**Background**

We build gantry machines that cut glass along curved contours with ultrashort laser pulses. The cut needs a long, thin focus that weakens the glass through its thickness. It also needs a preferred direction that follows the contour, so that the glass parts along the path. We need a laser cutting head that forms this focus and turns it. We order 300 a year on a framework contract.

**Goals**

- A line focus about 3 µm across, from 7.3 to 9.3 mm below the head's lowest point.
- Endless turning of the focus direction at up to 600 rpm, reached from rest within 10 ms. This serves 5 mm corners at 300 mm/s.
- Focus direction and home signal agree within 3° on every head.
- The optics that form and focus the line can be centred by ±0.4 mm, in steps of 0.02 mm, from the front or the side.
- The optic that forms the line comes out at the machine with one key, and returns within 0.05 mm.
- A cost of at most €6,000 a head, assembled.

**Constraints**

- Beam: 1030 nm, 8 mm wide, straight down through a 22 mm tube. Its axis lies 21 mm in front of the machine's mounting plate.
- Mounting plate: four M4 screws on 34 x 20 mm, and two 4 mm dowels 34 mm apart at mid-height.
- Size: at most 110 mm wide, 60 mm deep and 175 mm high, without the cable's plug.
- Mass: at most 1.2 kg.
- Level acceleration up to 50 m/s², with the optics holding their setting.
- Supply: 48 V and 25 W from a servo drive in the cabinet, over one shielded 12-pole cable.
- Glass dust all round and no purge air; dust protection IP5X.
- The machine's enclosure and stop circuit provide laser safety.

## Design

**What a 5 mm corner asks**

At 300 mm/s a 5 mm corner turns the path at 300 / 5 = 60 rad/s, or 573 rpm, hence the 600 rpm. Reaching that in 10 ms takes about 6,300 rad/s², so whatever turns must be light and slim. The other load is the gantry: a head of 1 kg at 50 m/s² pulls with 50 N on its mount. That is little for four M4 screws, but it matters for optics that must stay adjustable.

**Turn one thin plate, not the objective**

The direction could be turned by rotating the whole objective. That adds over 100 g of steel and glass to the turning mass, and any runout of its axis would swing the focus off the path. I split the work instead. A fixed diffractive element forms the line, a phase plate of 1 g gives it a direction, and only the plate turns, in a slim hollow rotor. The objective stands still.

The beam then runs straight down through inlet window, element, phase plate and objective. The element is an axicon of 1.8° with a lens of f 76. It gathers the beam into a ring of radius 76 x tan 1.8° = 2.4 mm. An objective of f 10 turns this into a cone of slope 0.24, whose core is 0.77 x 1.03 / 0.24 = 3.3 µm across. The ring is where the fluence inside the head peaks, so it must not fall in glass. It lies in air, 20 mm above the rear lens, and this spacing sets much of the height.

**Belt beside the beam, or motor around it**

A hollow motor round the beam would make the head much narrower. But it is a costly part with a hollow encoder, and it puts its heat beside the optics. The brief allows 110 mm of width, so I spend width and save money: a stock servo motor 28 mm across stands 45.5 mm aside and drives through a 152 mm 2GT belt, 20 to 40 teeth.

The turning parts weigh about 87 g at a mean radius of 9.6 mm, or 8 x 10⁻⁶ kg·m². The motor adds 2 x 10⁻⁶ as felt at the rotor. The 10 ms start therefore needs 6,300 x 10⁻⁵ = 63 mN·m plus a few for drag. The motor gives 80 mN·m peak, doubled to 160 by the belt. At 0.15 N·m the strands differ by 0.15 / 0.0127 = 12 N, so 10 N of tension in each keeps the slack one taut.

The rotor has a 15 mm bore for the 8 mm beam and a 20 mm shank in two 6704 bearings, 27 mm outside. The front wall is 16.5 mm from the beam, so a common 32 mm bearing would leave 0.5 mm of wall. Both bearings sit in one bore with their middles 36 mm apart and the belt between them. A wave spring takes out their play.

**Which way is zero**

The motor turns twice for each turn of the rotor, so its absolute encoder leaves two possible directions. A notched vane on the rotor and a slotted light barrier settle which one is true. Three pins in one line key the pulley, the vane and the phase plate's cell to the rotor, and the plate has a flat that fits a flat in the cell. No one has to align the plate with the vane.

**Centring that is never clamped**

An optic that is centred and then clamped moves as the clamp bites. Both centred optics therefore stay free and are held by springs. Each is guided by a bronze cross ring that lets it shift but not turn, and fine screws push against coil springs.

The objective hangs in a stainless slide. Its two springs give about 19 N each, and still 16 N with the screw 0.5 mm back, against 9 N from acceleration. A wave spring lifts the slide's collar against the neck with 21 N. Less the weight, that resists 19 x 16.8 = 320 N·mm of tilt. Acceleration gives about 9 N x 19 mm = 170 N·mm.

**An element that comes out and goes back**

The diffractive element sits in a cassette behind one M3 screw. Two dowels set it sideways and in height, and the back of its front wall seats on the housing. Its centring screws travel with it and are reached from the front, so the setting survives a change. A fixed element under a top cover would be simpler, but each change would open the beam path from above and lose the centring.

**Three hundred a year, without tools**

Die casting would need a mould, and the bearing bore, seal faces and dowel holes would still have to be machined. I mill the housing from 6061 aluminium in five set-ups. Inside corners suit the cutters: 4.2 mm radius in the cassette slot and the belt's way, 8.5 mm in the deep motor bay. Neck, lid and cassette are milled from the same alloy.

Rotor, slide and objective barrel are turned from 303 stainless. Nuts and threaded bushes are brass, which runs on stainless threads without seizing. Thin covers are cut by laser. The cross ring and the lens retainer are each used in two places.

The objective has six spherical fused silica lenses, 19 mm across, stacked in one bore between plain spacers. An O-ring under the retainer keeps the stack pressed as it warms.

**Wires, build and service**

No wire crosses a moving joint. Three motor phases, the encoder and the home signal use 11 of the 12 poles. The motor's leads have loops in the lid, which let it rise 25 mm while the motor is plugged in.

The belt goes in first, from the rear, and the built rotor is pushed up through it. The motor drops in from above, and a screw in the left wall tensions the belt. Board, lid and rear cover follow, then the phase plate from above, the top plate, the neck, the objective and the cassette. The phase plate can be reached by taking out the cassette and the top plate. A new belt is the bad case: lid, motor, board and neck come off and the rotor comes out, which is work for the maker. I accept that to keep the belt between the bearings.

**Against the brief**

- Line focus: 3.3 µm by the sum above. Width, length and position are to be tested on glass.
- Turning: met. It is endless, and 600 rpm in 10 ms needs well under the 160 mN·m available.
- Home within 3°: to be tested. The plate in its seat can add 0.8°, the two pins 0.4° and the board's screw holes 0.5°. That makes 1.7°. The light barrier's own scatter and the angle of the plate's pattern to its flat come on top, and need limits that share the other 1.3°.
- Centring ±0.4 mm: met, with 0.5 mm each way for both optics. A step of 0.02 mm is 14° of key at the objective and more at the element. Whether the slides stick at such steps is to be tested.
- Element out with one key: met. Return within 0.05 mm: met, with about 0.02 mm of dowel play.
- Size: met at 98 x 52 x 159 mm, against 110 x 60 x 175 mm.
- Mass: about 1.0 kg by estimate of the 1.2 kg allowed, to be weighed.
- 50 m/s²: met by the spring forces above. The element's holder weighs about 10 g and asks only 0.5 N of its 14 N spring.
- Interfaces and 48 V, 25 W: met. The beam is 21 mm from the rear face, which has four M4 holes on 34 x 20 mm and two 4 mm dowel holes 34 mm apart at mid-height. The collar takes the 22 mm tube. The start peaks at 0.063 x 63 = 4 W at the rotor, which leaves 21 W for losses and signals.
- IP5X: to be tested. Covers and windows have O-rings, but the belt's tension screw has no seal and must get one under its head, the centring screws rely on their fine threads and the objective's slide on a greased face.
- €6,000: not costed; parts and assembly have still to be priced. Stock motor and belt, hand screws in place of powered centring, shared parts and the absence of moulds serve it.

Two more weak spots. The front wall is only 1.4 mm thick beside the belt's room. Its bending under load and in milling has to be worked out before release; there is room to thicken it outward. The cassette has no interlock and relies on the machine's enclosure and stop circuit, to which the brief gives laser safety.

design.py (build123d, millimetres) builds the pieces and their assembly, and ends with product, the parts list, where each made piece names the folder of its shop programs. Its other words: bodies: what moves as one, the first standing still; joins: how the copies of a body hold; joints: a tree, each at 0 in the pose drawn; stops: copies that meet at the end of a range; couples: gears, screws, belts and cables; followers: pushed along until they touch; springs: their two ends; cables: drawn only; order: each copy with the way it comes from, and how far; show: about six seconds of the product at work; stands: false if it is held, hung or bolted down; mounted: what a wall, door or bench holds; comes_out: pulls right out; part_of: the larger machine; yearly: how many are made in a year; spec: the ratings, loads, sizes and flows of such a product; drives: what moves each axis; tools: tool points with their payload. Part 1 of 3:

FILE: design.py
"""Ultrashort-pulse glass cutting head with a motor that turns the line focus.

The beam enters at the collar, passes the cassette's diffractive element and the rotor's
phase plate, and leaves the objective downward. The element gathers the beam into a ring, whose
focus lies in air inside the slide, 20 above the rear lens. A beam of 8 gives a line focus
about 3 microns across, from 7.3 to 9.3 under the tip.
"""
import math

from build123d import *


# ---- Threads and fits
PITCH = {1.6: 0.35, 2: 0.4, 2.5: 0.45, 3: 0.5, 4: 0.7, 5: 0.8}
CLEARANCE = {1.6: 1.8, 2: 2.4, 2.5: 2.9, 3: 3.4, 4: 4.4}
COUNTERSINK = {1.6: 3, 2: 4.5, 2.5: 5.6}
FINE, OPTIC_PITCH = 0.5, 0.75  # pitches of the rings, and of the objective's thread
DRILL_POINT = 140
PLAY, PRESS = 0.04, 0.04  # on the diameter: off a spigot or a bonded bush, onto a plug
LEAD_IN = 0.3
RELIEF, RELIEF_W, MOUNT_RELIEF, WIDE_RELIEF_W = 0.4, 1, 0.6, 1.2  # behind a fine thread, and behind a coarser one
CORD, SEAL_GAP = 1, 0.8  # O-rings are squeezed by a fifth
SEAL_GROOVE_W, SEAL_LAND = 1.3, 1.45  # a face groove, and its middle from the opening that it rings
PIN_D, PIN_L, PIN_HOLE, PIN_SLOT = 2, 4, 2.03, 2.03  # a pin is bonded in its hole and runs in its slot
DOWEL_D, DOWEL_L, DOWEL_TIGHT = 3, 8, 2.98

# ---- Housing; heights from its underside
MODULE = 42
HOUSING_Z = 65.5
BODY_W, BODY_D, BODY_H = 98, 37.5, 55
TOWER_H, LEDGE_H = 78.5, 51
PAD_W, PAD_H, PAD_R = 39, 16.5, 1.5
LABEL_W, LABEL_DEPTH = 17, 0.4
SIDE = MODULE / 2
LEFT, FRONT = SIDE - BODY_W, SIDE - BODY_D
SPIGOT_D, NECK_SEAL_D = 29, 31.6
RING_SEAT_H, RING_THREAD, RING_PITCH, RING_TAP_H = 3.8, 28, 1, 9  # the bearing ring's seat and thread; the tap's lead lies beyond the ring
RING_CORE_D, RING_CORE_H = 27.15, 9.2  # the largest core of 6H, so that the bearings pass clear of the crests
BELT_ROOM_D, BELT_ROOM_H0, BELT_ROOM_H1 = 30.2, 12.6, 21.7  # the belt lies open in it while the rotor passes through, and then runs clear of its floor
SHOULDER_D, SHOULDER_H = 24.6, 49.5  # carries the wave spring, and runs close round the rotor's head as a gap seal
CASSETTE_H = 60  # the cassette's heights count from here
SLOT_W, SLOT_H0, SLOT_H1, SLOT_R, SLOT_LAND = 30.2, 60.4, 75.5, 4.2, 1.25  # takes the cassette
SLOT_STEP, SLOT_BACK_W, SLOT_BACK = 11.2, 28, 19.2  # narrower between the machine face's threads
MOTOR_X, MOTOR_Y = -45.5, 2  # 45.5 between centres for a belt of 152
BAY_X0, BAY_X1, BAY_W, BAY_H, BAY_R = -71, -25.5, 31.2, 21.5, 8.5  # motor bay
WELL_X0, WELL_W, SUMP_D, SUMP_H = -56.5, 21.8, 17, 7  # the belt lies on the well's floor until the motor's pulley drops into it
TUNNEL_X0, TUNNEL_X1, TUNNEL_FLOOR, TUNNEL_R = -31.5, -4, -13, 4.2  # belt way
HATCH_W, HATCH_H0, HATCH_H1 = 16, 11.5, 22  # its wider end, where the belt goes in
FORK_X0, FORK_X1, FORK_WINDOW_W, WINDOW_FLOOR, WINDOW_R = -9, 7, 8.4, 9, 2.2  # window of the light barrier
WIRE_X0, WIRE_X1, WIRE_H0, WIRE_H1 = -30.5, -22, 25, 34  # window of the board's lead
REAR_X0, REAR_X1, REAR_H0, REAR_H1, REAR_R, REAR_T = -35, 19, 4.3, 41, 3, 1.5  # rear cover
REAR_SEAT, REAR_ROOM, BOARD_ROOM = SIDE - REAR_T - 0.1, 0.3, 0.4
REAR_SCREWS = [(x, h) for x in (-21.5, 10.5) for h in (REAR_H0 + 3, REAR_H1 - 3)]
TOP_SEAL, BLOCK_SEAL = 27, 25  # inside diameters of the covers' O-rings
LID_SEAL, REAR_SEAL, CASSETTE_SEAL = 45, 44, 27  # stretched by 2 to 4 %, so that they stay in their grooves
MOUNT_PITCH, MOUNT_RISE, MOUNT_H, MOUNT_DOWEL = 34, 20, 55, 4  # machine face: 4 x M4 and 2 x 4 H7
MOUNT_SCREWS = [(i * MOUNT_PITCH / 2, MOUNT_H + j * MOUNT_RISE / 2) for i in (-1, 1) for j in (-1, 1)]
MOUNT_DOWELS = [(i * MOUNT_PITCH / 2, MOUNT_H) for i in (-1, 1)]
MOUNT_DEPTH = 7

# ---- Top plate and inlet collar
TOP_T, TOP_PITCH, TOP_CBORE, TOP_CBORE_DEPTH = 8.5, 34, 6, 3.3
TOP_DOWEL_SLIP, TOP_DOWEL_X = 3.05, 17.8
BEAM_D = 16  # clear bore
WINDOW_D, WINDOW_T = 22, 2
COLLAR_D, COLLAR_H, COLLAR_BORE, COLLAR_BORE_DEPTH = 38, 6.5, 22, 5
COLLAR_GROOVE_H, COLLAR_GROOVE_W, COLLAR_GROOVE_DEPTH = 4, 0.8, 0.2
COLLAR_SPIGOT_D, COLLAR_SPIGOT_L = 25, 2.5
COLLAR_PCD, COLLAR_CBORE, COLLAR_CBORE_DEPTH = 30, 5, 3
WINDOW_SEAT = COLLAR_SPIGOT_L + SEAL_GAP + WINDOW_T

# ---- Lid, connector block and connector
LID_W, LID_T = BODY_W - MODULE, 6.5
LID_X, LID_Y = LEFT + LID_W / 2, FRONT + BODY_D / 2
LID_PITCH_X, LID_PITCH_Y = 49.5, 31
LID_WINDOW, CHANNEL_X0, CHANNEL_X1, CHANNEL_Y0, CHANNEL_Y1, CHANNEL_DEPTH, CHANNEL_R = 18, -69, -26, -10, 7.4, 4.5, 5  # wire ways
BLOCK_W, BLOCK_T, BLOCK_PITCH, BLOCK_X = 29, 6.5, 23, -52
BLOCK_Y = FRONT + BLOCK_W / 2
NUT_ROOM_D, NUT_ROOM_DEPTH = 23, 3.5  # takes a socket spanner
STEM_D, STEM_H, COUPLING_D, COUPLING_H, COUPLING_RIBS = 14, 14.2, 24, 8, 64
PANEL_THREAD, PANEL_L, PANEL_NUT_AF, PANEL_NUT_T = 12, 6, 15, 2.5  # M12 x 1
PANEL_FLAT, PANEL_ROOM, PANEL_HOLE_R = 5, 0.1, 1.6  # the stem's flat, from its axis, keeps it from turning
PANEL_FLANGE_D, PANEL_FLANGE_T, PANEL_SEAL_D = 17, 1.2, 14.6

# ---- Cassette; heights from CASSETTE_H
FRONT_H, FRONT_T, FRONT_R, FRONT_DROP, FRONT_EDGE = 27, 10, 4, 8.5, 0.25
FACE_Y = -SIDE - FRONT_T
FACE_RIM, FACE_T, FACE_ROOM = 1.1, 2, 0.25
FACE_SCREWS = [(-17, 14.5), (17, 14.5), (-9.5, -4.5), (9.5, -4.5)]
GRIP_R, GRIP_DEPTH = 3.2, 0.8
ADJUSTER_X, ADJUSTER_H, ADJUSTER_HOLE = 12.7, 9, 4.8
LOCK_H, LOCK_HOLE, LOCK_SEAT = -3.5, 6.2, 3
CASSETTE_DOWELS = [(-17, -1.5), (17, -1.5)]  # they locate it, and stop it if it is upside down
CASSETTE_DOWEL_SLIP, CASSETTE_DOWEL_SLOT = 3.02, 3.4  # a slot for the left one and a hole for the right
TRAY_W, TRAY_BACK, TRAY_UNDER, TRAY_FLOOR, TRAY_H = 23, 19, 0.6, 3, 13.15
TRAY_TAPER_Y, TRAY_BACK_W = 8, 16  # leads it into the slot
TRAY_WALL_Y, SHELF_Y, SHELF_R = 13.9, -14.5, 3.2
SHELF_W = TRAY_W - 2 * SHELF_R
TRAY_SCREWS = [(x, y) for x in (-5, 5) for y in (-17.5, 15.7)]
TRAY_COVER_T, TRAY_COVER_ROOM = 2, 0.35
HOLDER_T, HOLDER_CORNER, HOLDER_W, HOLDER_BACK, HOLDER_BOSS_D = 8, 13, 27, 12.5, 20
ELEMENT_D, ELEMENT_T, ELEMENT_BORE = 18, 3, 15.5
S_THREAD, S_PITCH, S_LENGTH, S_BALL = 3, 0.25, 18, 2
HOLDER_FLANK = ADJUSTER_X * math.sqrt(2) - S_BALL / 2  # each ball pushes straight at the element's centre
S_BUSH_D, S_BUSH_L, S_FLANGE_D, S_FLANGE_T = 5, 11.2, 6, 1
S_NOSE_D, S_NOSE_L = 4.4, 6.6  # the bush reaches on to the holder
S_STROKE, STOP_D, STOP_T, STOP_NOSE_D, STOP_NOSE_L = 0.7, 5.8, 2, 4.4, 1.4  # the stop collar runs between bush and face plate
S_BUSH_SUNK = STOP_T + 2 * S_STROKE

# ---- Centring gear, the same in cassette and neck
TRAVEL, SLOT_TRAVEL = 0.5, 0.85  # to each side; solid stops come before the slots' ends
CONTACT_D, CONTACT_T = 3, 1  # carbide under each adjuster's tip
CROSS_D, CROSS_BORE, CROSS_T, CROSS_PIN_R, PIN_OUT = 26.4, 16, 2, 10.6, 1.6
SPRING_D, SPRING_WIRE, SPRING_COILS, SPRING_L, SPRING_FREE = 3.8, 0.55, 4, 5.5, 7.5  # 14 N on the holder
SLIDE_SPRING_WIRE, SLIDE_SPRING_COILS, SLIDE_SPRING_L, SLIDE_SPRING_FREE = 0.6, 7, 7.5, 10.8  # 19 N each on the slide
SPRING_POCKET_D, SPRING_POCKET, SLIDE_POCKET = 5, 2, 4
PLUG_THREAD, PLUG_L = 5, 3

# ---- Wave springs: bore, outside, thickness and waves; each is fitted at least WAVE_SQUEEZE lower than it is free
WAVE_SQUEEZE = 0.5
BEARING_WAVE, BEARING_WAVE_H = (24.6, 26.8, 0.45, 3), 1.5  # 30 to 40 N on the bearings
BEARING_WAVE_SQUEEZE, BEARING_WAVE_GAP = 1.5, 2  # its long travel takes up the rotor's stack, and its gap lets it grow in the bore
HOLDER_WAVE, HOLDER_WAVE_H = (20.2, 23, 0.15, 4), 0.7  # 6 N hold the element's holder down
SLIDE_WAVE, SLIDE_WAVE_H = (29.4, 33.4, 0.3, 4), 1  # 21 N hold the slide's collar up against the neck

# ---- The objective's lenses and the rotor's cell share one bore and one retainer
LENS_D, LENS_PLAY, SPACER_BORE = 19, 0.02, 17
RETAINER_THREAD, RETAINER_T, RETAINER_NOSE = 20, 4, 1.5
RETAINER_TAP, RETAINER_CORE = 1.2, 0.2  # where its thread and the core end, above its face

# ---- Rotor; heights from the housing's underside
BEARING_BORE, BEARING_D, BEARING_T = 20, 27, 4  # 6704
INNER_RING_D, OUTER_RING_BORE, JOURNAL_D = 22.2, 25, 20.01  # journal k5
BALL_D, BALL_CIRCLE = 2, 23.5
WAIST_D, SLEEVE_BORE = 19.98, 20.03  # between the journals, and of the rings that sit there
LOWER_BEARING_H, UPPER_BEARING_H = 8, SHOULDER_H - BEARING_WAVE_H - BEARING_T  # the belt runs between them
ABUTMENT_H = UPPER_BEARING_H + BEARING_T
RING_FLANGE_T, RING_BORE, RING_RELIEF, RING_NOSE_D, RING_NOSE_L = 1.2, 24.2, 0.7, 26.6, 0.4  # carries the lower bearing
RING_T = LOWER_BEARING_H - RING_SEAT_H
ROTOR_H0, ROTOR_H1, ROTOR_BORE, ROTOR_THREAD_L = 4.2, 59.6, 15, 3.3
ABUTMENT_D, ABUTMENT_T, ROTOR_HEAD_D, BAFFLE_D = 22, 0.4, 24, 26.6  # both baffles run 0.2 from the bore's wall
CELL_T, PLATE_D, PLATE_T, PLATE_FLAT, PLATE_R = 5.5, 17, 2, 7.8, 2.2  # the phase plate's flat lies along its preferred direction
CELL_H = ROTOR_H1 - RETAINER_T - CELL_T
BELT_PITCH, BELT_W, BELT_T, TOOTH_DEPTH, PITCH_LINE = 2, 6, 0.63, 0.76, 0.254  # 2GT
GAP_R, TIP_R = 0.6, 0.15  # round groove and tips of the 2GT pulley
ROTOR_TEETH, MOTOR_TEETH = 40, 20
TEETH_H, TEETH_W, HUB_D, PULLEY_L = 13.2, BELT_W + 1, 23, 10.8
BELT_H, BELT_FLANGE_H = TEETH_H + 0.5, LOWER_BEARING_H + BEARING_T
VANE_RING_H, VANE_RING_L = TEETH_H + PULLEY_L, 11
FORK_H, VANE_T, VANE_NOTCH_W, VANE_NOTCH_R = 28.5, 0.8, 2.2, 11.4
PIN_INSET, PIN_SLOT_DEPTH = 1.2, 2.4  # a key pin's middle and its slot, from the end of the keyed ring
DRIVE_PIN_H, VANE_PIN_H, CELL_PIN_H = VANE_RING_H - PIN_INSET, VANE_RING_H + VANE_RING_L - PIN_INSET, CELL_H + PIN_INSET  # in one line
NUT_D, NUT_T = RING_BORE - 0.6, 3.5  # runs close in the bearing ring as a gap seal
KEY_SLOT_W, KEY_SLOT_DEPTH = 1.6, 0.8  # for a ring spanner

# ---- Motor
MOTOR_D, MOTOR_L, MOTOR_PILOT_D, MOTOR_PILOT_L, MOTOR_PCD = 28, 30, 12, 1.5, 21
SHAFT_D, SHAFT_L, SHAFT_FLAT = 4, 16, 1.5
MOTOR_PLATE_X0, MOTOR_PLATE_X1, MOTOR_PLATE_D, MOTOR_PLATE_T, MOTOR_PLATE_R = -22, 18.3, 30.8, 3, 8.3  # it roofs the belt
MOTOR_PITCH_X, MOTOR_PITCH_Y, SLACKEN, TIGHTEN, TENSION_SLOT_W = 23, 26, 1.2, 0.5, 2.7
LUG_L, LUG_H, LUG_SCREW_H, TENSION_CBORE, TENSION_CBORE_DEPTH = 6.5, 7.5, 4.8, 6, 3.5  # the tension screw draws the plate by its lug
MOTOR_H = BAY_H + MOTOR_PLATE_T
MOTOR_HUB_D, MOTOR_HUB_L, MOTOR_FLANGE_D, MOTOR_FLANGE_T, PULLEY_SCREW_L = 10.5, 5, 15, 0.7, 3
TERMINAL, TERMINAL_H = (-19.2, -8, -10.3, 6.8), 23  # the motor's block with its two sockets
PLUGS_X, POWER_Y, ENCODER_Y, PLUG_OUT = -16.5, 2.5, -6.3, 2
POWER_PLUG, ENCODER_PLUG = (3.9, 6.8, 6.85), (2.2, 6, 5)  # JST PH, 3 poles, and JST SH, 6 poles

# ---- Sensor board; x as on the housing, its middle line level with the vane
BOARD_X0, BOARD_X1, BOARD_W, BOARD_R, BOARD_T = -23.5, 15.3, 10.2, 2, 0.8
BOARD_Y = 15.3  # its underside, which carries the light barrier
BOARD_SCREWS, BOARD_HOLE = [(-12.5, 0), (12.5, 0)], 2.2
SOCKET_X, SOCKET, SIGNAL_PLUG = -22.7, (2.9, 6, 4.25), (2.2, 4, 5)  # JST SH, 4 poles, side entry
FORK, FORK_GAP, FORK_BASE = (4, 5, 4), 2, 1.2

# ---- Neck; heights from its underside
NECK_W, NECK_H, NECK_PITCH = 39, 21.5, 30
NECK_Z = HOUSING_Z - NECK_H
FOOT_H, WAIST_H = 5.5, 14
FOOT_CORNER, WAIST_CORNER, TOP_CORNER = 9.5, 15, 4.5
NECK_SCREW_L = 12  # comes free before its head meets the foot
NECK_ADJUSTER_H = 9.3  # the springs stand level with the adjusters
N_THREAD, N_PITCH, N_LENGTH, N_BUSH_D, N_BUSH_L, N_MOUTH = 5, 0.5, 6, 7, 5.5, 0.4
N_POINT_R, N_POINT_D, N_POINT_L = 10, 4, 0.7  # hardened oval point
N_FLANGE_D, N_FLANGE_T, N_LAND_H, N_LAND_R = 8, 0.8, 5.2, 4.2  # the bush's flange bears on a land inside the neck
N_LAND = NECK_W / 2 - N_BUSH_L + N_FLANGE_T
NECK_SPIGOT_L, NECK_MOUTH, NECK_BORE, AXIAL_PLAY = 2.4, 31, 30.8, 0.15
GUTTER_BORE, GUTTER_D, GUTTER_DEPTH = 21, 27, 1  # catches what falls through the rotor's gap seal
FLANGE_T, FLANGE_EDGE, FLANGE_SCREW_A, FLANGE_SCREW_B = 1.2, 0.3, 9.7, 16.5
FLANGE_SCREWS = [(i * a, j * b) for a, b in ((FLANGE_SCREW_A, FLANGE_SCREW_B), (FLANGE_SCREW_B, FLANGE_SCREW_A)) for i in (-1, 1) for j in (-1, 1)]

# ---- Centring slide; heights from the objective's shoulder
SHOULDER_Z = 42
OBJECTIVE_D, OBJECTIVE_THREAD, OBJECTIVE_THREAD_L = 29, 27, 4.5  # M27 x 0.75
PILOT_D, PILOT_L = 23, 6.7
SLIDE_H, SLIDE_COLLAR_D, SLIDE_COLLAR_T, SLIDE_FLAT, SLIDE_FLAT_H = 18.2, 33.6, 2, 13, 7
SLIDE_OUT = NECK_Z - SHOULDER_Z
SLIDE_COLLAR_H, SLIDE_ADJUSTER_H = SLIDE_OUT + SLIDE_WAVE_H, SLIDE_OUT + NECK_ADJUSTER_H
SLIDE_STOP = 0.75  # the recess's wall stops the collar
RECESS_D, RECESS_H = SLIDE_COLLAR_D + 2 * SLIDE_STOP, SLIDE_WAVE_H + SLIDE_COLLAR_T
CEILING_H = SLIDE_H - SLIDE_OUT + CROSS_T + AXIAL_PLAY

# ---- Objective, f = 10, NA 0.42; heights from its tip
WORKING_DISTANCE = 8.5
BARREL_D, BARREL_H, BARREL_GROOVE_H, BARREL_GROOVE = 25, SHOULDER_Z, 37.5, (0.6, 0.3)
CAP_H, CAP_CONE_H, CAP_TIP_D, CAP_BORE, CAP_LIP = 8, 3.5, 17.5, 15, 0.8
CAP_THREAD, CAP_THREAD_H, CAP_RIBS = 23, 4.8, 90
GLASS_D, GLASS_T = 16, 1
NOSE_H, NOSE_D, NOSE_BORE = CAP_LIP + GLASS_T + SEAL_GAP, 18.6, 13.5
BAND_H0, BAND_H1, BAND_KNURL_H, BAND_RIBS = 20.5, 31.5, 24.2, 84
BAND_THREAD, BAND_THREAD_L = 26, 4.5
KNURL_DEPTH, BAND_FLUTE, CAP_FLUTE = 0.16, 1.5, 1
LENS_SEAT_H, LONG_SPACER, SHORT_SPACER = 4.5, 10.5, 2.2
LENS_SEAL = LENS_D - 2 * CORD  # under the retainer: it keeps about 70 N on the stack, warm or cold
ON_SEAT, ON_SPACER, ON_SEAL, HOLLOW = NOSE_BORE / 2, SPACER_BORE / 2, (LENS_SEAL + CORD) / 2, 8.3
# Fused silica, from the tip up: thickness between its seats, then for the lower and the upper face the radius (positive bulges upward)
# and where it is seated; a convex face runs to the edge, a hollow one ends there in a ground flat
LENSES = [(3, (-58, ON_SEAT), (17.4, ON_SPACER)), (2, (124, HOLLOW), (25.5, ON_SPACER)), (2, (-94, ON_SPACER), (50, ON_SPACER)),
          (2, (-35, ON_SPACER), (0, ON_SPACER)), (2, (-21.9, ON_SPACER), (-56, HOLLOW)), (3, (8.8, 6), (65, ON_SEAL))]
SPACERS = [SHORT_SPACER] * 4 + [LONG_SPACER]
LENS_H = [LENS_SEAT_H + sum(lens[0] for lens in LENSES[:k]) + sum(SPACERS[:k]) for k in range(len(LENSES))]
STACK_H = LENS_H[-1] + LENSES[-1][0]
RETAINER_H = STACK_H + SEAL_GAP

# ---- Depths of tapped and reamed holes
TAP_DEPTH = {"neck": 6, "top": 5.8, "lid": 6.3, "block": 4.2, "motor": 5.8, "rear": 5.2, "board": 4.8, "collar": 5.3, "cassette": 5.8, "face": 4.8, "tray": 4.8, "flange": 3.5}
DOWEL_DEPTH = {"mount": 6, "top": DOWEL_L / 2 + 0.5, "cassette": DOWEL_L / 2 + 0.5, "cross": PIN_L - PIN_OUT + 0.3}

UP = (Align.CENTER, Align.CENTER, Align.MIN)
DOWN = (Align.CENTER, Align.CENTER, Align.MAX)


# ---------------------------------------------------------------- Patterns and features
def grid(dx, dy, x=0, y=0):
    return [(x + i * dx / 2, y + j * dy / 2) for i in (-1, 1) for j in (-1, 1)]


def circle(r, count, start=0):
    return [(r * math.cos(math.radians(start + k * 360 / count)), r * math.sin(math.radians(start + k * 360 / count))) for k in range(count)]


def upward(z):
    return Plane.XY.offset(z)


def downward(z):
    return Plane((0, 0, z), x_dir=(1, 0, 0), z_dir=(0, 0, -1))


def spots(points, level, normal):
    """Planes on a face that looks along normal; points are (x, y) on a level face, (x, z) or (y, z) on an upright one."""
    axis = [abs(n) for n in normal].index(1)
    return [Plane((*p[:axis], level, *p[axis:]), z_dir=normal) for p in points]


def turned(profile):
    """A solid of revolution about z from (radius, z) corners."""
    with BuildPart() as solid:
        with BuildSketch(Plane.XZ):
            Polygon(*counterclockwise(profile), align=None)
        revolve(axis=Axis.Z)
    return solid.part


def counterclockwise(points):
    area = sum(a[0] * b[1] - a[1] * b[0] for a, b in zip(points, [*points[1:], points[0]]))
    return list(points) if area > 0 else list(points)[::-1]


def section(profile):
    """The half section of a turned piece."""
    with BuildSketch(Plane.XZ) as half:
        Polygon(*counterclockwise(profile), align=None)
    return half.sketch


def point_length(d):
    return d / 2 / math.tan(math.radians(DRILL_POINT / 2))


def core_depth(d, depth):
    """How deep the tap drill goes at its full diameter."""
    return depth + 2 * PITCH[d]


def tapped(d, depth):
    """A blind tapped hole with its core hole and the drill's point."""
    core, bottom = (d - PITCH[d]) / 2, -core_depth(d, depth)
    return turned([(0, 0), (d / 2, 0), (d / 2, -depth), (core, -depth), (core, bottom), (0, bottom - point_length(2 * core))])


def reamed(d, depth):
    """A blind H7 hole with its pilot hole."""
    pilot, bottom = (d - 0.2) / 2, -depth - 0.6
    return turned([(0, 0), (d / 2, 0), (d / 2, -depth), (pilot, -depth), (pilot, bottom), (0, bottom - point_length(2 * pilot))])


def countersunk(d, thickness):
    hole, rim = CLEARANCE[d] / 2, COUNTERSINK[d] / 2
    return turned([(0, 0), (rim, 0), (hole, hole - rim), (hole, -thickness), (0, -thickness)])


def bore(d, depth, lead_in=0):
    mouth = [(d / 2 + lead_in, 0), (d / 2, -lead_in)] if lead_in else [(d / 2, 0)]
    return turned([(0, 0), *mouth, (d / 2, -depth), (0, -depth)])


def holes(shape, points, level, normal):
    """Takes that hole out of the piece being built, at each point of a face."""
    with Locations(*spots(points, level, normal)):
        add(shape, mode=Mode.SUBTRACT)


def panel(x0, x1, y0, y1, r=0):
    """A rectangle between its sides, with round corners."""
    with BuildSketch() as outline:
        with Locations(((x0 + x1) / 2, (y0 + y1) / 2)):
            RectangleRounded(x1 - x0, y1 - y0, r) if r else Rectangle(x1 - x0, y1 - y0)
    return outline.sketch


def round_line(inside):
    """The middle line of a round O-ring."""
    with BuildSketch() as line:
        Circle((inside + CORD) / 2)
    return line.sketch


def seal_groove(line):
    """An O-ring's groove about its middle line."""
    with BuildSketch() as groove:
        offset(line, SEAL_GROOVE_W / 2)
        add(offset(line, -SEAL_GROOVE_W / 2, mode=Mode.PRIVATE), mode=Mode.SUBTRACT)
    return groove.sketch


def flatted(d, flat, r):
    """A circle with a flat on its +y side, and round corners."""
    with BuildSketch() as outline:
        Circle(d / 2)
        add(panel(-d, d, flat, d), mode=Mode.SUBTRACT)
        fillet(outline.vertices().group_by(Axis.Y)[-1], r)
    return outline.sketch


def octagon(width, corner):
    with BuildSketch() as outline:
        Rectangle(width, width)
        chamfer(outline.vertices(), corner)
    return outline.sketch


def ribs(d, count, flute):
    """The round flutes of a cut straight knurl."""
    with BuildSketch() as grooves:
        with PolarLocations((d + flute) / 2 - KNURL_DEPTH, count):
            Circle(flute / 2)
    return grooves.sketch


def key_slots(top, length, down=False):
    """A slot across a ring's face for its spanner."""
    with Locations((0, 0, top)):
        Box(length, KEY_SLOT_W, KEY_SLOT_DEPTH, align=UP if down else DOWN, mode=Mode.SUBTRACT)


def pin_slot(end, down=False):
    """A slot through a ring's wall on its +y side, which takes a key pin."""
    with Locations((0, BEARING_BORE / 2, end)):
        Box(PIN_SLOT, BEARING_BORE / 2, PIN_SLOT_DEPTH, align=UP if down else DOWN, mode=Mode.SUBTRACT)


def retainer_seat(face):
    """The foot of a retainer's thread, as corners down into the lenses' bore."""
    thread, core = RETAINER_THREAD / 2, (RETAINER_THREAD - FINE) / 2
    return [(thread, face + RETAINER_TAP), (core, face + RETAINER_TAP), (core, face + RETAINER_CORE), (LENS_D / 2, face + RETAINER_CORE - LEAD_IN)]


def hexagon_socket(af, depth, top):
    with BuildSketch() as socket:
        RegularPolygon(af / 2, 6, major_radius=False)
    extrude(upward(top) * socket.sketch, amount=-depth, mode=Mode.SUBTRACT)


X_PLUS, X_MINUS, Y_PLUS, Y_MINUS, Z_PLUS, Z_MINUS = (1, 0, 0), (-1, 0, 0), (0, 1, 0), (0, -1, 0), (0, 0, 1), (0, 0, -1)
CENTRE = [(0, 0)]
NECK_SCREWS = grid(NECK_PITCH, NECK_PITCH)
TOP_SCREWS = grid(TOP_PITCH, TOP_PITCH)
TOP_DOWELS = circle(TOP_DOWEL_X, 2)
COLLAR_SCREWS = circle(COLLAR_PCD / 2, 4, 45)
LID_SCREWS = grid(LID_PITCH_X, LID_PITCH_Y, LID_X, LID_Y)
BLOCK_SCREWS = grid(BLOCK_PITCH, BLOCK_PITCH, BLOCK_X, BLOCK_Y)
MOTOR_PLATE_SCREWS = grid(MOTOR_PITCH_X, MOTOR_PITCH_Y, MOTOR_X, MOTOR_Y)
MOTOR_SCREWS = circle(MOTOR_PCD / 2, 4, 45)
ADJUSTERS = [(-ADJUSTER_X, ADJUSTER_H), (ADJUSTER_X, ADJUSTER_H)]
TOWER_DOWELS = [(x, CASSETTE_H + h) for x, h in CASSETTE_DOWELS]
TOWER_SCREW = [(0, CASSETTE_H + LOCK_H)]
TENSION_SCREW = [(MOTOR_Y, BAY_H + LUG_SCREW_H)]
BOARD_SEATS = [(x, FORK_H) for x, _ in BOARD_SCREWS]
TRAY_PINS, HOLDER_PINS = circle(CROSS_PIN_R, 2, 45), circle(CROSS_PIN_R, 2, 135)
NECK_PINS, SLIDE_PINS = circle(CROSS_PIN_R, 2), circle(CROSS_PIN_R, 2, 90)


# ---------------------------------------------------------------- Housing and its covers
def pad_outline():
    """The pad that carries the neck's front screws, seen from below."""
    with BuildSketch() as outline:
        add(panel(-PAD_W / 2, PAD_W / 2, -NECK_W / 2, 0))
        fillet(outline.vertices().group_by(Axis.Y)[0], PAD_R)
    return outline.sketch


def slot_outline(width=SLOT_W, room=0):
    """The cassette's slot, in x and z."""
    return panel(-width / 2 - room, width / 2 + room, SLOT_H0 - room, SLOT_H1 + room, SLOT_R + room)


def bay_outline(room=0):
    return panel(BAY_X0 - room, BAY_X1 + room, MOTOR_Y - BAY_W / 2 - room, MOTOR_Y + BAY_W / 2 + room, BAY_R + room)


def well_outline():
    return panel(WELL_X0, BAY_X1, MOTOR_Y - WELL_W / 2, MOTOR_Y + WELL_W / 2, BAY_R)


def tunnel_outline():
    """The belt's way, in x and z."""
    with BuildSketch() as outline:
        add(panel(TUNNEL_X0, TUNNEL_X0 + HATCH_W, HATCH_H0, HATCH_H1, TUNNEL_R))
        add(panel(TUNNEL_X0 + TUNNEL_R, TUNNEL_X1, BELT_ROOM_H0, BELT_ROOM_H1, TUNNEL_R))
    return outline.sketch


def windows():
    """Of the light barrier and of the board's lead, in x and z."""
    with BuildSketch() as outline:
        add(panel(FORK_X0, FORK_X1, FORK_H - FORK_WINDOW_W / 2, FORK_H + FORK_WINDOW_W / 2, WINDOW_R))
        add(panel(WIRE_X0, WIRE_X1, WIRE_H0, WIRE_H1, WINDOW_R))
    return outline.sketch


def board_outline(room=0, middle=0):
    return panel(BOARD_X0 - room, BOARD_X1 + room, middle - BOARD_W / 2 - room, middle + BOARD_W / 2 + room, BOARD_R + room)


def rear_outline(room=0):
    return panel(REAR_X0 - room, REAR_X1 + room, REAR_H0 - room, REAR_H1 + room, REAR_R + room)


def rear_seal_line():
    """Round all the openings of the rear."""
    return panel(TUNNEL_X0 - SEAL_LAND, BOARD_X1 + BOARD_ROOM + SEAL_LAND, HATCH_H0 - SEAL_LAND, WIRE_H1 + SEAL_LAND, BOARD_R + BOARD_ROOM + SEAL_LAND)


def cassette_seal_line():
    return slot_outline(room=SLOT_LAND)


def lid_seal_line():
    return bay_outline(SEAL_LAND)


def beam_bore_profile():
    """From below: the neck's seal and spigot, the ring's thread, one seat for both bearings with the belt's room in it, and the gap seal."""
    seal, spigot, thread, core, seat, room, gap = (d / 2 for d in (NECK_SEAL_D, SPIGOT_D, RING_THREAD, RING_CORE_D, BEARING_D, BELT_ROOM_D, SHOULDER_D))
    return [(0, 0), (seal, 0), (seal, SEAL_GAP), (spigot, SEAL_GAP), (spigot, RING_SEAT_H), (thread, RING_SEAT_H), (thread, RING_TAP_H),
            (core, RING_TAP_H), (core, RING_CORE_H), (seat, RING_CORE_H + core - seat), (seat, BELT_ROOM_H0), (room, BELT_ROOM_H0), (room, BELT_ROOM_H1),
            (seat + LEAD_IN, BELT_ROOM_H1), (seat, BELT_ROOM_H1 + LEAD_IN), (seat, SHOULDER_H), (gap, SHOULDER_H), (gap, TOWER_H), (0, TOWER_H)]


def make_housing():
    with BuildPart() as housing:
        extrude(panel(LEFT, SIDE, FRONT, SIDE), amount=BODY_H)
        extrude(upward(LEDGE_H) * panel(-SIDE, SIDE, -SIDE, SIDE), amount=TOWER_H - LEDGE_H)
        extrude(pad_outline(), amount=PAD_H)
        with Locations((0, -NECK_W / 2, 0)):  # recess for the maker's label
            Box(LABEL_W, 2 * LABEL_DEPTH, PAD_H, align=UP, mode=Mode.SUBTRACT)
        revolve(section(beam_bore_profile()), Axis.Z, mode=Mode.SUBTRACT)
        extrude(upward(TOWER_H) * seal_groove(round_line(TOP_SEAL)), amount=-SEAL_GAP, mode=Mode.SUBTRACT)
        # Cassette slot, closed all round so that one O-ring seals it
        for outline, floor in ((slot_outline(), SLOT_STEP), (slot_outline(SLOT_BACK_W), SLOT_BACK), (seal_groove(cassette_seal_line()), SEAL_GAP - SIDE)):
            extrude(Plane.XZ.offset(SIDE) * outline, amount=-SIDE - floor, mode=Mode.SUBTRACT)
        # Motor bay, the belt's well and the room of the pulley's hub
        extrude(upward(BAY_H) * bay_outline(), amount=BODY_H - BAY_H, mode=Mode.SUBTRACT)
        extrude(upward(BELT_ROOM_H0) * well_outline(), amount=BAY_H - BELT_ROOM_H0, mode=Mode.SUBTRACT)
        holes(bore(SUMP_D, BELT_ROOM_H0 - SUMP_H), [(MOTOR_X, MOTOR_Y)], BELT_ROOM_H0, Z_PLUS)
        # Openings from the rear
        for outline, floor in ((rear_outline(REAR_ROOM), REAR_SEAT), (seal_groove(rear_seal_line()), REAR_SEAT - SEAL_GAP),
                               (board_outline(BOARD_ROOM, FORK_H), BOARD_Y), (windows(), WINDOW_FLOOR), (tunnel_outline(), TUNNEL_FLOOR)):
            extrude(Plane.XZ.offset(-SIDE) * outline, amount=SIDE - floor, mode=Mode.SUBTRACT)
        holes(tapped(4, TAP_DEPTH["neck"]), NECK_SCREWS, 0, Z_MINUS)
        holes(tapped(3, TAP_DEPTH["top"]), TOP_SCREWS, TOWER_H, Z_PLUS)
        holes(reamed(DOWEL_D, DOWEL_DEPTH["top"]), TOP_DOWELS, TOWER_H, Z_PLUS)
        holes(tapped(2.5, TAP_DEPTH["lid"]), LID_SCREWS, BODY_H, Z_PLUS)
        holes(tapped(2.5, TAP_DEPTH["motor"]), MOTOR_PLATE_SCREWS, BAY_H, Z_PLUS)
        holes(tapped(2, TAP_DEPTH["rear"]), REAR_SCREWS, REAR_SEAT, Y_PLUS)
        holes(tapped(2, TAP_DEPTH["board"]), BOARD_SEATS, BOARD_Y, Y_PLUS)
        holes(tapped(4, MOUNT_DEPTH), MOUNT_SCREWS, SIDE, Y_PLUS)
        holes(reamed(MOUNT_DOWEL, DOWEL_DEPTH["mount"]), MOUNT_DOWELS, SIDE, Y_PLUS)
        holes(tapped(3, TAP_DEPTH["cassette"]), TOWER_SCREW, -SIDE, Y_MINUS)
        holes(reamed(DOWEL_TIGHT, DOWEL_DEPTH["cassette"]), TOWER_DOWELS, -SIDE, Y_MINUS)
        holes(bore(CLEARANCE[3], BAY_X0 - LEFT + 1), TENSION_SCREW, LEFT, X_MINUS)
        holes(bore(TENSION_CBORE, TENSION_CBORE_DEPTH), TENSION_SCREW, LEFT, X_MINUS)
    return housing.part


def make_rear_cover():
    with BuildPart() as cover:
        extrude(rear_outline(), amount=REAR_T)
        holes(countersunk(2, REAR_T), REAR_SCREWS, 0, Z_MINUS)
    return cover.part


def make_top_plate():
    with BuildPart() as plate:
        Box(MODULE, MODULE, TOP_T, align=UP)
        holes(bore(BEAM_D, TOP_T), CENTRE, TOP_T, Z_PLUS)
        holes(bore(WINDOW_D + 0.2, WINDOW_SEAT), CENTRE, TOP_T, Z_PLUS)
        holes(bore(COLLAR_SPIGOT_D, COLLAR_SPIGOT_L + 0.1, LEAD_IN), CENTRE, TOP_T, Z_PLUS)
        with Locations(upward(TOP_T)), Locations(*TOP_SCREWS):
            CounterBoreHole(CLEARANCE[3] / 2, TOP_CBORE / 2, TOP_CBORE_DEPTH)
        holes(tapped(2.5, TAP_DEPTH["collar"]), COLLAR_SCREWS, TOP_T, Z_PLUS)
        holes(reamed(TOP_DOWEL_SLIP, DOWEL_DEPTH["top"]), TOP_DOWELS, 0, Z_MINUS)
    return plate.part


def collar_profile():
    r, spigot, groove = COLLAR_D / 2, (COLLAR_SPIGOT_D - PLAY) / 2, COLLAR_D / 2 - COLLAR_GROOVE_DEPTH
    return [(BEAM_D / 2, -COLLAR_SPIGOT_L), (spigot - LEAD_IN, -COLLAR_SPIGOT_L), (spigot, LEAD_IN - COLLAR_SPIGOT_L), (spigot, 0), (r, 0),
            (r, COLLAR_GROOVE_H), (groove, COLLAR_GROOVE_H), (groove, COLLAR_GROOVE_H + COLLAR_GROOVE_W), (r, COLLAR_GROOVE_H + COLLAR_GROOVE_W),
            (r, COLLAR_H - LEAD_IN), (r - LEAD_IN, COLLAR_H), (COLLAR_BORE / 2 + 0.5, COLLAR_H), (COLLAR_BORE / 2, COLLAR_H - 0.5),
            (COLLAR_BORE / 2, COLLAR_H - COLLAR_BORE_DEPTH), (BEAM_D / 2, COLLAR_H - COLLAR_BORE_DEPTH)]


def make_inlet_collar():
    """Its 22 H7 bore takes the beam tube."""
    with BuildPart() as collar:
        revolve(section(collar_profile()), Axis.Z)
        with Locations(upward(COLLAR_H)), Locations(*COLLAR_SCREWS):
            CounterBoreHole(CLEARANCE[2.5] / 2, COLLAR_CBORE / 2, COLLAR_CBORE_DEPTH)
    return collar.part


def channel_outline():
    return panel(CHANNEL_X0, CHANNEL_X1, CHANNEL_Y0, CHANNEL_Y1, CHANNEL_R)


def make_lid():
    """In the housing's x and y."""
    with BuildPart() as lid:
        extrude(panel(LEFT, LEFT + LID_W, FRONT, SIDE), amount=LID_T)
        extrude(channel_outline(), amount=CHANNEL_DEPTH, mode=Mode.SUBTRACT)
        extrude(seal_groove(lid_seal_line()), amount=SEAL_GAP, mode=Mode.SUBTRACT)
        extrude(Pos(BLOCK_X, BLOCK_Y, LID_T) * seal_groove(round_line(BLOCK_SEAL)), amount=-SEAL_GAP, mode=Mode.SUBTRACT)
        holes(bore(LID_WINDOW, LID_T), [(BLOCK_X, BLOCK_Y)], LID_T, Z_PLUS)
        holes(bore(CLEARANCE[2.5], LID_T), LID_SCREWS, LID_T, Z_PLUS)
        holes(tapped(2.5, TAP_DEPTH["block"]), BLOCK_SCREWS, LID_T, Z_PLUS)
    return lid.part


def panel_hole():
    return flatted(PANEL_THREAD + 2 * PANEL_ROOM, PANEL_FLAT + PANEL_ROOM, PANEL_HOLE_R)


def make_connector_block():
    with BuildPart() as block:
        Box(BLOCK_W, BLOCK_W, BLOCK_T, align=UP)
        extrude(panel_hole(), amount=BLOCK_T, mode=Mode.SUBTRACT)
        holes(bore(PANEL_SEAL_D, SEAL_GAP), CENTRE, BLOCK_T, Z_PLUS)
        holes(bore(NUT_ROOM_D, NUT_ROOM_DEPTH), CENTRE, 0, Z_MINUS)
        holes(bore(CLEARANCE[2.5], BLOCK_T), grid(BLOCK_PITCH, BLOCK_PITCH), 0, Z_MINUS)
    return block.part


# ---------------------------------------------------------------- Cassette
def front_outline(inset=0):
    """The cassette's front in x and z."""
    return panel(inset - SIDE, SIDE - inset, inset - FRONT_DROP, FRONT_H - FRONT_DROP - inset, FRONT_R - inset)


def shelf_outline():
    """The step inside the front that carries the cover; its roots are as round as the cutter."""
    with BuildSketch() as outline:
        add(panel(-SHELF_W / 2, SHELF_W / 2, -SIDE, SHELF_Y))
        add(panel(-SIDE, SIDE, FACE_Y, -SIDE))
        fillet(outline.vertices().filter_by_position(Axis.Y, -SIDE, -SIDE).filter_by_position(Axis.X, -SHELF_W, SHELF_W), SHELF_R)
        add(panel(-SIDE, SIDE, FACE_Y, -SIDE), mode=Mode.SUBTRACT)
    return outline.sketch


def tray_outline(front=-SIDE):
    """The tray seen from above, from that y to its back."""
    side = [(TRAY_W / 2, -SIDE), (TRAY_W / 2, TRAY_TAPER_Y), (TRAY_BACK_W / 2, TRAY_BACK)]
    with BuildSketch() as outline:
        Polygon(*side, *[(-x, y) for x, y in side[::-1]], align=None)
        add(panel(-SIDE, SIDE, front, SIDE), mode=Mode.INTERSECT)
    return outline.sketch


def dowel_slot():
    with BuildSketch() as slot:
        with Locations(CASSETTE_DOWELS[0]):
            SlotOverall(CASSETTE_DOWEL_SLOT, CASSETTE_DOWEL_SLIP)
    return slot.sketch


GRIPS = [(i * (SIDE + GRIP_R - GRIP_DEPTH), -SIDE - FRONT_T / 2) for i in (-1, 1)]


def make_cassette():
    with BuildPart() as cassette:
        extrude(Plane.XZ.offset(SIDE) * front_outline(), amount=FRONT_T)
        chamfer(cassette.faces().sort_by(Axis.Y)[0].edges(), FRONT_EDGE)
        extrude(Plane.XZ.offset(-FACE_Y) * front_outline(FACE_RIM - FACE_ROOM), amount=-FACE_T, mode=Mode.SUBTRACT)
        holes(bore(2 * GRIP_R, FRONT_H), GRIPS, FRONT_H - FRONT_DROP, Z_PLUS)  # finger grooves
        for outline, top in ((tray_outline(), TRAY_FLOOR), (shelf_outline(), TRAY_H), (tray_outline(TRAY_WALL_Y), TRAY_H)):
            extrude(upward(TRAY_UNDER) * outline, amount=top - TRAY_UNDER)
        holes(bore(BEAM_D, TRAY_FLOOR), CENTRE, TRAY_FLOOR, Z_PLUS)
        holes(bore(PIN_HOLE, TRAY_FLOOR), TRAY_PINS, TRAY_FLOOR, Z_PLUS)
        holes(tapped(2, TAP_DEPTH["tray"]), TRAY_SCREWS, TRAY_H, Z_PLUS)
        holes(bore(PLUG_THREAD, TRAY_BACK - TRAY_WALL_Y), [(0, ADJUSTER_H)], TRAY_BACK, Y_PLUS)
        seat = FACE_Y + FACE_T
        holes(bore(S_BUSH_D, FRONT_T + SHELF_R), ADJUSTERS, seat, Y_MINUS)
        holes(bore(S_FLANGE_D + 0.2, S_BUSH_SUNK + S_FLANGE_T), ADJUSTERS, seat, Y_MINUS)
        holes(tapped(2, TAP_DEPTH["face"]), FACE_SCREWS, seat, Y_MINUS)
        extrude(Plane.XZ.offset(SIDE) * dowel_slot(), amount=FRONT_T, mode=Mode.SUBTRACT)
        holes(bore(CASSETTE_DOWEL_SLIP, FRONT_T, LEAD_IN), CASSETTE_DOWELS[1:], -SIDE, Y_PLUS)
        holes(bore(CLEARANCE[3], FRONT_T), [(0, LOCK_H)], FACE_Y, Y_MINUS)
        holes(bore(LOCK_HOLE, FRONT_T - LOCK_SEAT), [(0, LOCK_H)], FACE_Y, Y_MINUS)
    return cassette.part


def make_face_plate():
    with BuildPart() as plate:
        extrude(front_outline(FACE_RIM), amount=FACE_T)
        holes(countersunk(2, FACE_T), FACE_SCREWS, FACE_T, Z_PLUS)
        holes(bore(ADJUSTER_HOLE, FACE_T), ADJUSTERS, FACE_T, Z_PLUS)
        holes(bore(LOCK_HOLE, FACE_T), [(0, LOCK_H)], FACE_T, Z_PLUS)
    return plate.part


def tray_cover_outline():
    return tray_outline(TRAY_COVER_ROOM - SIDE)

def make_cassette_cover():
    with BuildPart() as cover:
        extrude(tray_cover_outline(), amount=TRAY_COVER_T)
        holes(bore(BEAM_D, TRAY_COVER_T), CENTRE, TRAY_COVER_T, Z_PLUS)
        holes(countersunk(2, TRAY_COVER_T), TRAY_SCREWS, TRAY_COVER_T, Z_PLUS)
    return cover.part


def holder_outline():
    with BuildSketch() as outline:
        add(panel(-HOLDER_W / 2, HOLDER_W / 2, -HOLDER_W / 2, HOLDER_BACK))
        add(panel(-HOLDER_CORNER, HOLDER_FLANK, -HOLDER_FLANK, HOLDER_CORNER), rotation=-45, mode=Mode.INTERSECT)
    return outline.sketch


HOLDER_H = TRAY_FLOOR + CROSS_T
HOLDER_STEP = TRAY_H - HOLDER_WAVE_H - HOLDER_H
FLANK_CONTACTS = [Rot(0, 0, -45) * Location(plane) for side, normal in ((-1, Y_MINUS), (1, X_PLUS))
                  for plane in spots([(0, ADJUSTER_H - HOLDER_H)], side * HOLDER_FLANK, normal)]


def make_element_holder():
    """S1 and S2 bear on its two front flanks, the spring on its back; the hold-down spring lies round its boss."""
    with BuildPart() as holder:
        extrude(holder_outline(), amount=HOLDER_STEP)
        Cylinder(HOLDER_BOSS_D / 2, HOLDER_T, align=UP)
        holes(bore(ELEMENT_BORE, HOLDER_T), CENTRE, HOLDER_T, Z_PLUS)
        holes(bore(ELEMENT_D + 0.1, ELEMENT_T + 0.2, LEAD_IN), CENTRE, HOLDER_T, Z_PLUS)
        holes(reamed(PIN_HOLE, DOWEL_DEPTH["cross"]), HOLDER_PINS, 0, Z_MINUS)
        with Locations(*FLANK_CONTACTS):
            add(bore(CONTACT_D + 0.05, CONTACT_T), mode=Mode.SUBTRACT)
        holes(bore(SPRING_POCKET_D, SPRING_POCKET), [(0, ADJUSTER_H - HOLDER_H)], HOLDER_BACK, Y_PLUS)
    return holder.part


def cross_slots():
    with BuildSketch() as slots:
        with PolarLocations(CROSS_PIN_R, 4):
            SlotCenterToCenter(2 * SLOT_TRAVEL, PIN_SLOT)
    return slots.sketch


def make_cross_ring():
    """One pair of slots runs on the fixed pins, the other takes the pins of what is centred."""
    with BuildPart() as ring:
        revolve(section(tube_profile(CROSS_BORE, CROSS_D, CROSS_T)), Axis.Z)
        extrude(cross_slots(), amount=CROSS_T, mode=Mode.SUBTRACT)
    return ring.part


def cassette_bush_profile():
    r, flange, nose, step = (S_BUSH_D - PLAY) / 2, S_FLANGE_D / 2, S_NOSE_D / 2, S_NOSE_L - S_BUSH_L
    return [(S_THREAD / 2, 0), (flange, 0), (flange, -S_FLANGE_T), (r, -S_FLANGE_T), (r, step + r - nose), (nose, step), (nose, -S_BUSH_L), (S_THREAD / 2, -S_BUSH_L)]


def make_cassette_bush():
    with BuildPart() as bush:
        revolve(section(cassette_bush_profile()), Axis.Z)
    return bush.part


def stop_collar_profile():
    return [(S_THREAD / 2, -STOP_T), (STOP_D / 2, -STOP_T), (STOP_D / 2, 0), (STOP_NOSE_D / 2, 0), (STOP_NOSE_D / 2, STOP_NOSE_L), (S_THREAD / 2, STOP_NOSE_L)]


def make_stop_collar():
    """Bonded on its adjuster: it meets the bush one way and the face plate the other."""
    with BuildPart() as collar:
        revolve(section(stop_collar_profile()), Axis.Z)
    return collar.part


def make_return_spring():
    with BuildPart() as spring:
        Cylinder(SPRING_D / 2, SPRING_L, align=UP)
        Hole(SPRING_D / 2 - SPRING_WIRE)
    return spring.part


# ---------------------------------------------------------------- Rotor and drive
def ring_profile(inside, outside, height, edge=LEAD_IN):
    """A plain ring with its four edges broken."""
    a, b = inside / 2, outside / 2
    return [(a, edge), (a + edge, 0), (b - edge, 0), (b, edge), (b, height - edge), (b - edge, height), (a + edge, height), (a, height - edge)]


def rotor_profile():
    """In the housing's heights."""
    r, relief, journal, waist, head = BEARING_BORE / 2, BEARING_BORE / 2 - RELIEF, JOURNAL_D / 2, WAIST_D / 2, ROTOR_HEAD_D / 2
    thread, step = ROTOR_H0 + ROTOR_THREAD_L, ABUTMENT_H + ABUTMENT_T
    return [(ROTOR_BORE / 2, ROTOR_H0), (relief, ROTOR_H0), (r, ROTOR_H0 + RELIEF), (r, thread), (relief, thread), (relief, thread + RELIEF_W),
            (journal, thread + RELIEF_W), (journal, BELT_FLANGE_H), (waist, BELT_FLANGE_H), (waist, UPPER_BEARING_H), (journal, UPPER_BEARING_H),
            (journal, ABUTMENT_H - RELIEF_W), (relief, ABUTMENT_H - RELIEF_W), (relief, ABUTMENT_H), (ABUTMENT_D / 2, ABUTMENT_H), (ABUTMENT_D / 2, step), (head, step),
            (head, ROTOR_H1 - LEAD_IN), (head - LEAD_IN, ROTOR_H1), (RETAINER_THREAD / 2, ROTOR_H1), *retainer_seat(CELL_H + CELL_T), (LENS_D / 2, CELL_H), (ROTOR_BORE / 2, CELL_H)]


def make_rotor():
    """Three pins in one line clock the pulley, the home vane and the phase plate's cell."""
    with BuildPart() as rotor:
        revolve(section(rotor_profile()), Axis.Z)
        holes(bore(PIN_HOLE, ROTOR_HEAD_D / 2), [(0, h) for h in (DRIVE_PIN_H, VANE_PIN_H, CELL_PIN_H)], ROTOR_HEAD_D / 2, Y_PLUS)
    return rotor.part


SPACER_H = VANE_RING_H + VANE_RING_L


def tube_profile(inside, outside, height):
    return [(inside / 2, 0), (outside / 2, 0), (outside / 2, height), (inside / 2, height)]


def inner_spacer_profile():
    return tube_profile(BEARING_BORE + 0.1, ABUTMENT_D, UPPER_BEARING_H - SPACER_H)


def make_inner_spacer():
    with BuildPart() as spacer:
        revolve(section(inner_spacer_profile()), Axis.Z)
    return spacer.part


def belt_flange_profile():
    a, top = SLEEVE_BORE / 2, TEETH_H - BELT_FLANGE_H
    return [(a, 0), (ABUTMENT_D / 2, 0), (ABUTMENT_D / 2, ABUTMENT_T), (BAFFLE_D / 2, ABUTMENT_T), (BAFFLE_D / 2, top), (a, top)]


def make_belt_flange():
    """Carries the belt's lower edge, and slings its dust away from the lower bearing."""
    with BuildPart() as flange:
        revolve(section(belt_flange_profile()), Axis.Z)
    return flange.part


def bearing_ring_profile():
    """Heights from the face on which its flange seats."""
    a, flange, thread, relief, nose = RING_BORE / 2, SPIGOT_D / 2 - 0.1, RING_THREAD / 2, RING_THREAD / 2 - RING_RELIEF, RING_NOSE_D / 2
    end = RING_T - RING_NOSE_L
    return [(a, -RING_FLANGE_T), (flange, -RING_FLANGE_T), (flange, 0), (relief, 0), (relief, RELIEF_W), (thread, RELIEF_W),
            (thread, end - LEAD_IN), (thread - LEAD_IN, end), (nose, end), (nose, RING_T), (a, RING_T)]


def make_bearing_ring():
    """Screwed home, it lifts the rotor by its lower bearing against the wave spring."""
    with BuildPart() as ring:
        revolve(section(bearing_ring_profile()), Axis.Z)
        key_slots(-RING_FLANGE_T, SPIGOT_D, down=True)
    return ring.part


VANE_UNDER = FORK_H - VANE_T / 2 - VANE_RING_H


def vane_ring_profile():
    a, hub, vane = SLEEVE_BORE / 2, ABUTMENT_D / 2, BAFFLE_D / 2
    return [(a, 0), (hub, 0), (hub, VANE_UNDER), (vane, VANE_UNDER), (vane, VANE_UNDER + VANE_T), (hub, VANE_UNDER + VANE_T),
            (hub, VANE_RING_L), (a + 0.2, VANE_RING_L), (a, VANE_RING_L - 0.2)]


def vane_notch():
    return panel(-VANE_NOTCH_W / 2, VANE_NOTCH_W / 2, VANE_NOTCH_R, BAFFLE_D / 2 + 2, VANE_NOTCH_W / 2 - 0.05)


def make_vane_ring():
    """Its notch, in line with its pin slot, is the home mark."""
    with BuildPart() as ring:
        revolve(section(vane_ring_profile()), Axis.Z)
        extrude(upward(VANE_UNDER) * vane_notch(), amount=VANE_T, mode=Mode.SUBTRACT)
        pin_slot(VANE_RING_L)
    return ring.part


def tip_radius(teeth):
    return teeth * BELT_PITCH / math.pi / 2 - PITCH_LINE


def toothed(teeth):
    """The section of a 2GT pulley."""
    tip = tip_radius(teeth)
    with BuildSketch() as outline:
        Circle(tip)
        with PolarLocations(tip - TOOTH_DEPTH + GAP_R, teeth):
            Circle(GAP_R, mode=Mode.SUBTRACT)
        fillet([corner for corner in outline.vertices() if math.isclose(math.hypot(corner.X, corner.Y), tip, abs_tol=0.001)], TIP_R)
    return outline.sketch


def rotor_pulley_profile():
    a, tip = SLEEVE_BORE / 2, tip_radius(ROTOR_TEETH)
    return [(a, 0), (tip, 0), (tip, TEETH_W), (HUB_D / 2, TEETH_W), (HUB_D / 2, PULLEY_L), (a + LEAD_IN, PULLEY_L), (a, PULLEY_L - LEAD_IN)]


def make_rotor_pulley():
    with BuildPart() as pulley:
        extrude(toothed(ROTOR_TEETH), amount=TEETH_W)
        Cylinder(HUB_D / 2, PULLEY_L, align=UP)
        holes(bore(SLEEVE_BORE, PULLEY_L, LEAD_IN), CENTRE, PULLEY_L, Z_PLUS)
        pin_slot(PULLEY_L)
    return pulley.part


def ring_nut_profile():
    r, step = NUT_D / 2, NUT_T - ABUTMENT_T
    return [(BEARING_BORE / 2, 0), (r - LEAD_IN, 0), (r, LEAD_IN), (r, step), (ABUTMENT_D / 2, step), (ABUTMENT_D / 2, NUT_T), (BEARING_BORE / 2, NUT_T)]


def make_ring_nut():
    """Clamps both inner rings and all that lies between them."""
    with BuildPart() as nut:
        revolve(section(ring_nut_profile()), Axis.Z)
        key_slots(0, NUT_D, down=True)
    return nut.part


PLATE_SEAT = CELL_T - PLATE_T - 0.2


def plate_outline(room=0):
    return flatted(PLATE_D + 2 * room, PLATE_FLAT + room, PLATE_R + room)


def cell_profile():
    r = (LENS_D - LENS_PLAY) / 2
    return [(ROTOR_BORE / 2, 0), (r - LEAD_IN, 0), (r, LEAD_IN), (r, CELL_T), (ROTOR_BORE / 2, CELL_T)]


def make_plate_cell():
    """Its rim centres it, and its pin slot lies in line with the seat's flat."""
    with BuildPart() as cell:
        revolve(section(cell_profile()), Axis.Z)
        extrude(upward(PLATE_SEAT) * plate_outline(LENS_PLAY), amount=CELL_T, mode=Mode.SUBTRACT)
        pin_slot(0, down=True)
    return cell.part


def tension_slots():
    with BuildSketch() as slots:
        with Locations(*grid(MOTOR_PITCH_X, MOTOR_PITCH_Y, (TIGHTEN - SLACKEN) / 2)):
            SlotCenterToCenter(SLACKEN + TIGHTEN, TENSION_SLOT_W)
    return slots.sketch


def motor_plate_outline():
    return panel(MOTOR_PLATE_X0, MOTOR_PLATE_X1, -MOTOR_PLATE_D / 2, MOTOR_PLATE_D / 2, MOTOR_PLATE_R)


def lug_outline():
    with BuildSketch() as outline:
        add(motor_plate_outline())
        add(panel(MOTOR_PLATE_X0, MOTOR_PLATE_X0 + LUG_L, -MOTOR_PLATE_D, MOTOR_PLATE_D), mode=Mode.INTERSECT)
    return outline.sketch


def make_motor_plate():
    with BuildPart() as plate:
        extrude(motor_plate_outline(), amount=MOTOR_PLATE_T)
        extrude(lug_outline(), amount=LUG_H)
        extrude(tension_slots(), amount=MOTOR_PLATE_T, mode=Mode.SUBTRACT)
        holes(bore(MOTOR_PILOT_D, MOTOR_PLATE_T), CENTRE, 0, Z_MINUS)
        holes(countersunk(2.5, MOTOR_PLATE_T), MOTOR_SCREWS, 0, Z_MINUS)
        holes(bore(3, LUG_L), [(0, LUG_SCREW_H)], MOTOR_PLATE_X0, X_MINUS)
    return plate.part


def make_sensor_board():
    with BuildPart() as board:
        extrude(board_outline(), amount=BOARD_T)
        holes(bore(BOARD_HOLE, BOARD_T), BOARD_SCREWS, BOARD_T, Z_PLUS)
    return board.part


# ---------------------------------------------------------------- Neck
def notched(corner):
    """A section of the neck with its corners cut off and opened for the screws and their key."""
    with BuildSketch() as outline:
        add(octagon(NECK_W, corner))
        with PolarLocations(NECK_PITCH / math.sqrt(2) + CLEARANCE[4], 4, start_angle=45):
            SlotCenterToCenter(2 * CLEARANCE[4], CLEARANCE[4], mode=Mode.SUBTRACT)
    return outline.sketch


NECK_TOP = NECK_H + NECK_SPIGOT_L


def neck_room():
    """The slide's room, with a land behind each bush's flange."""
    with BuildSketch() as outline:
        Circle(NECK_BORE / 2)
        add(panel(-NECK_W, N_LAND, -N_LAND, NECK_W), mode=Mode.INTERSECT)
        fillet(outline.vertices(), N_LAND_R)
    return outline.sketch
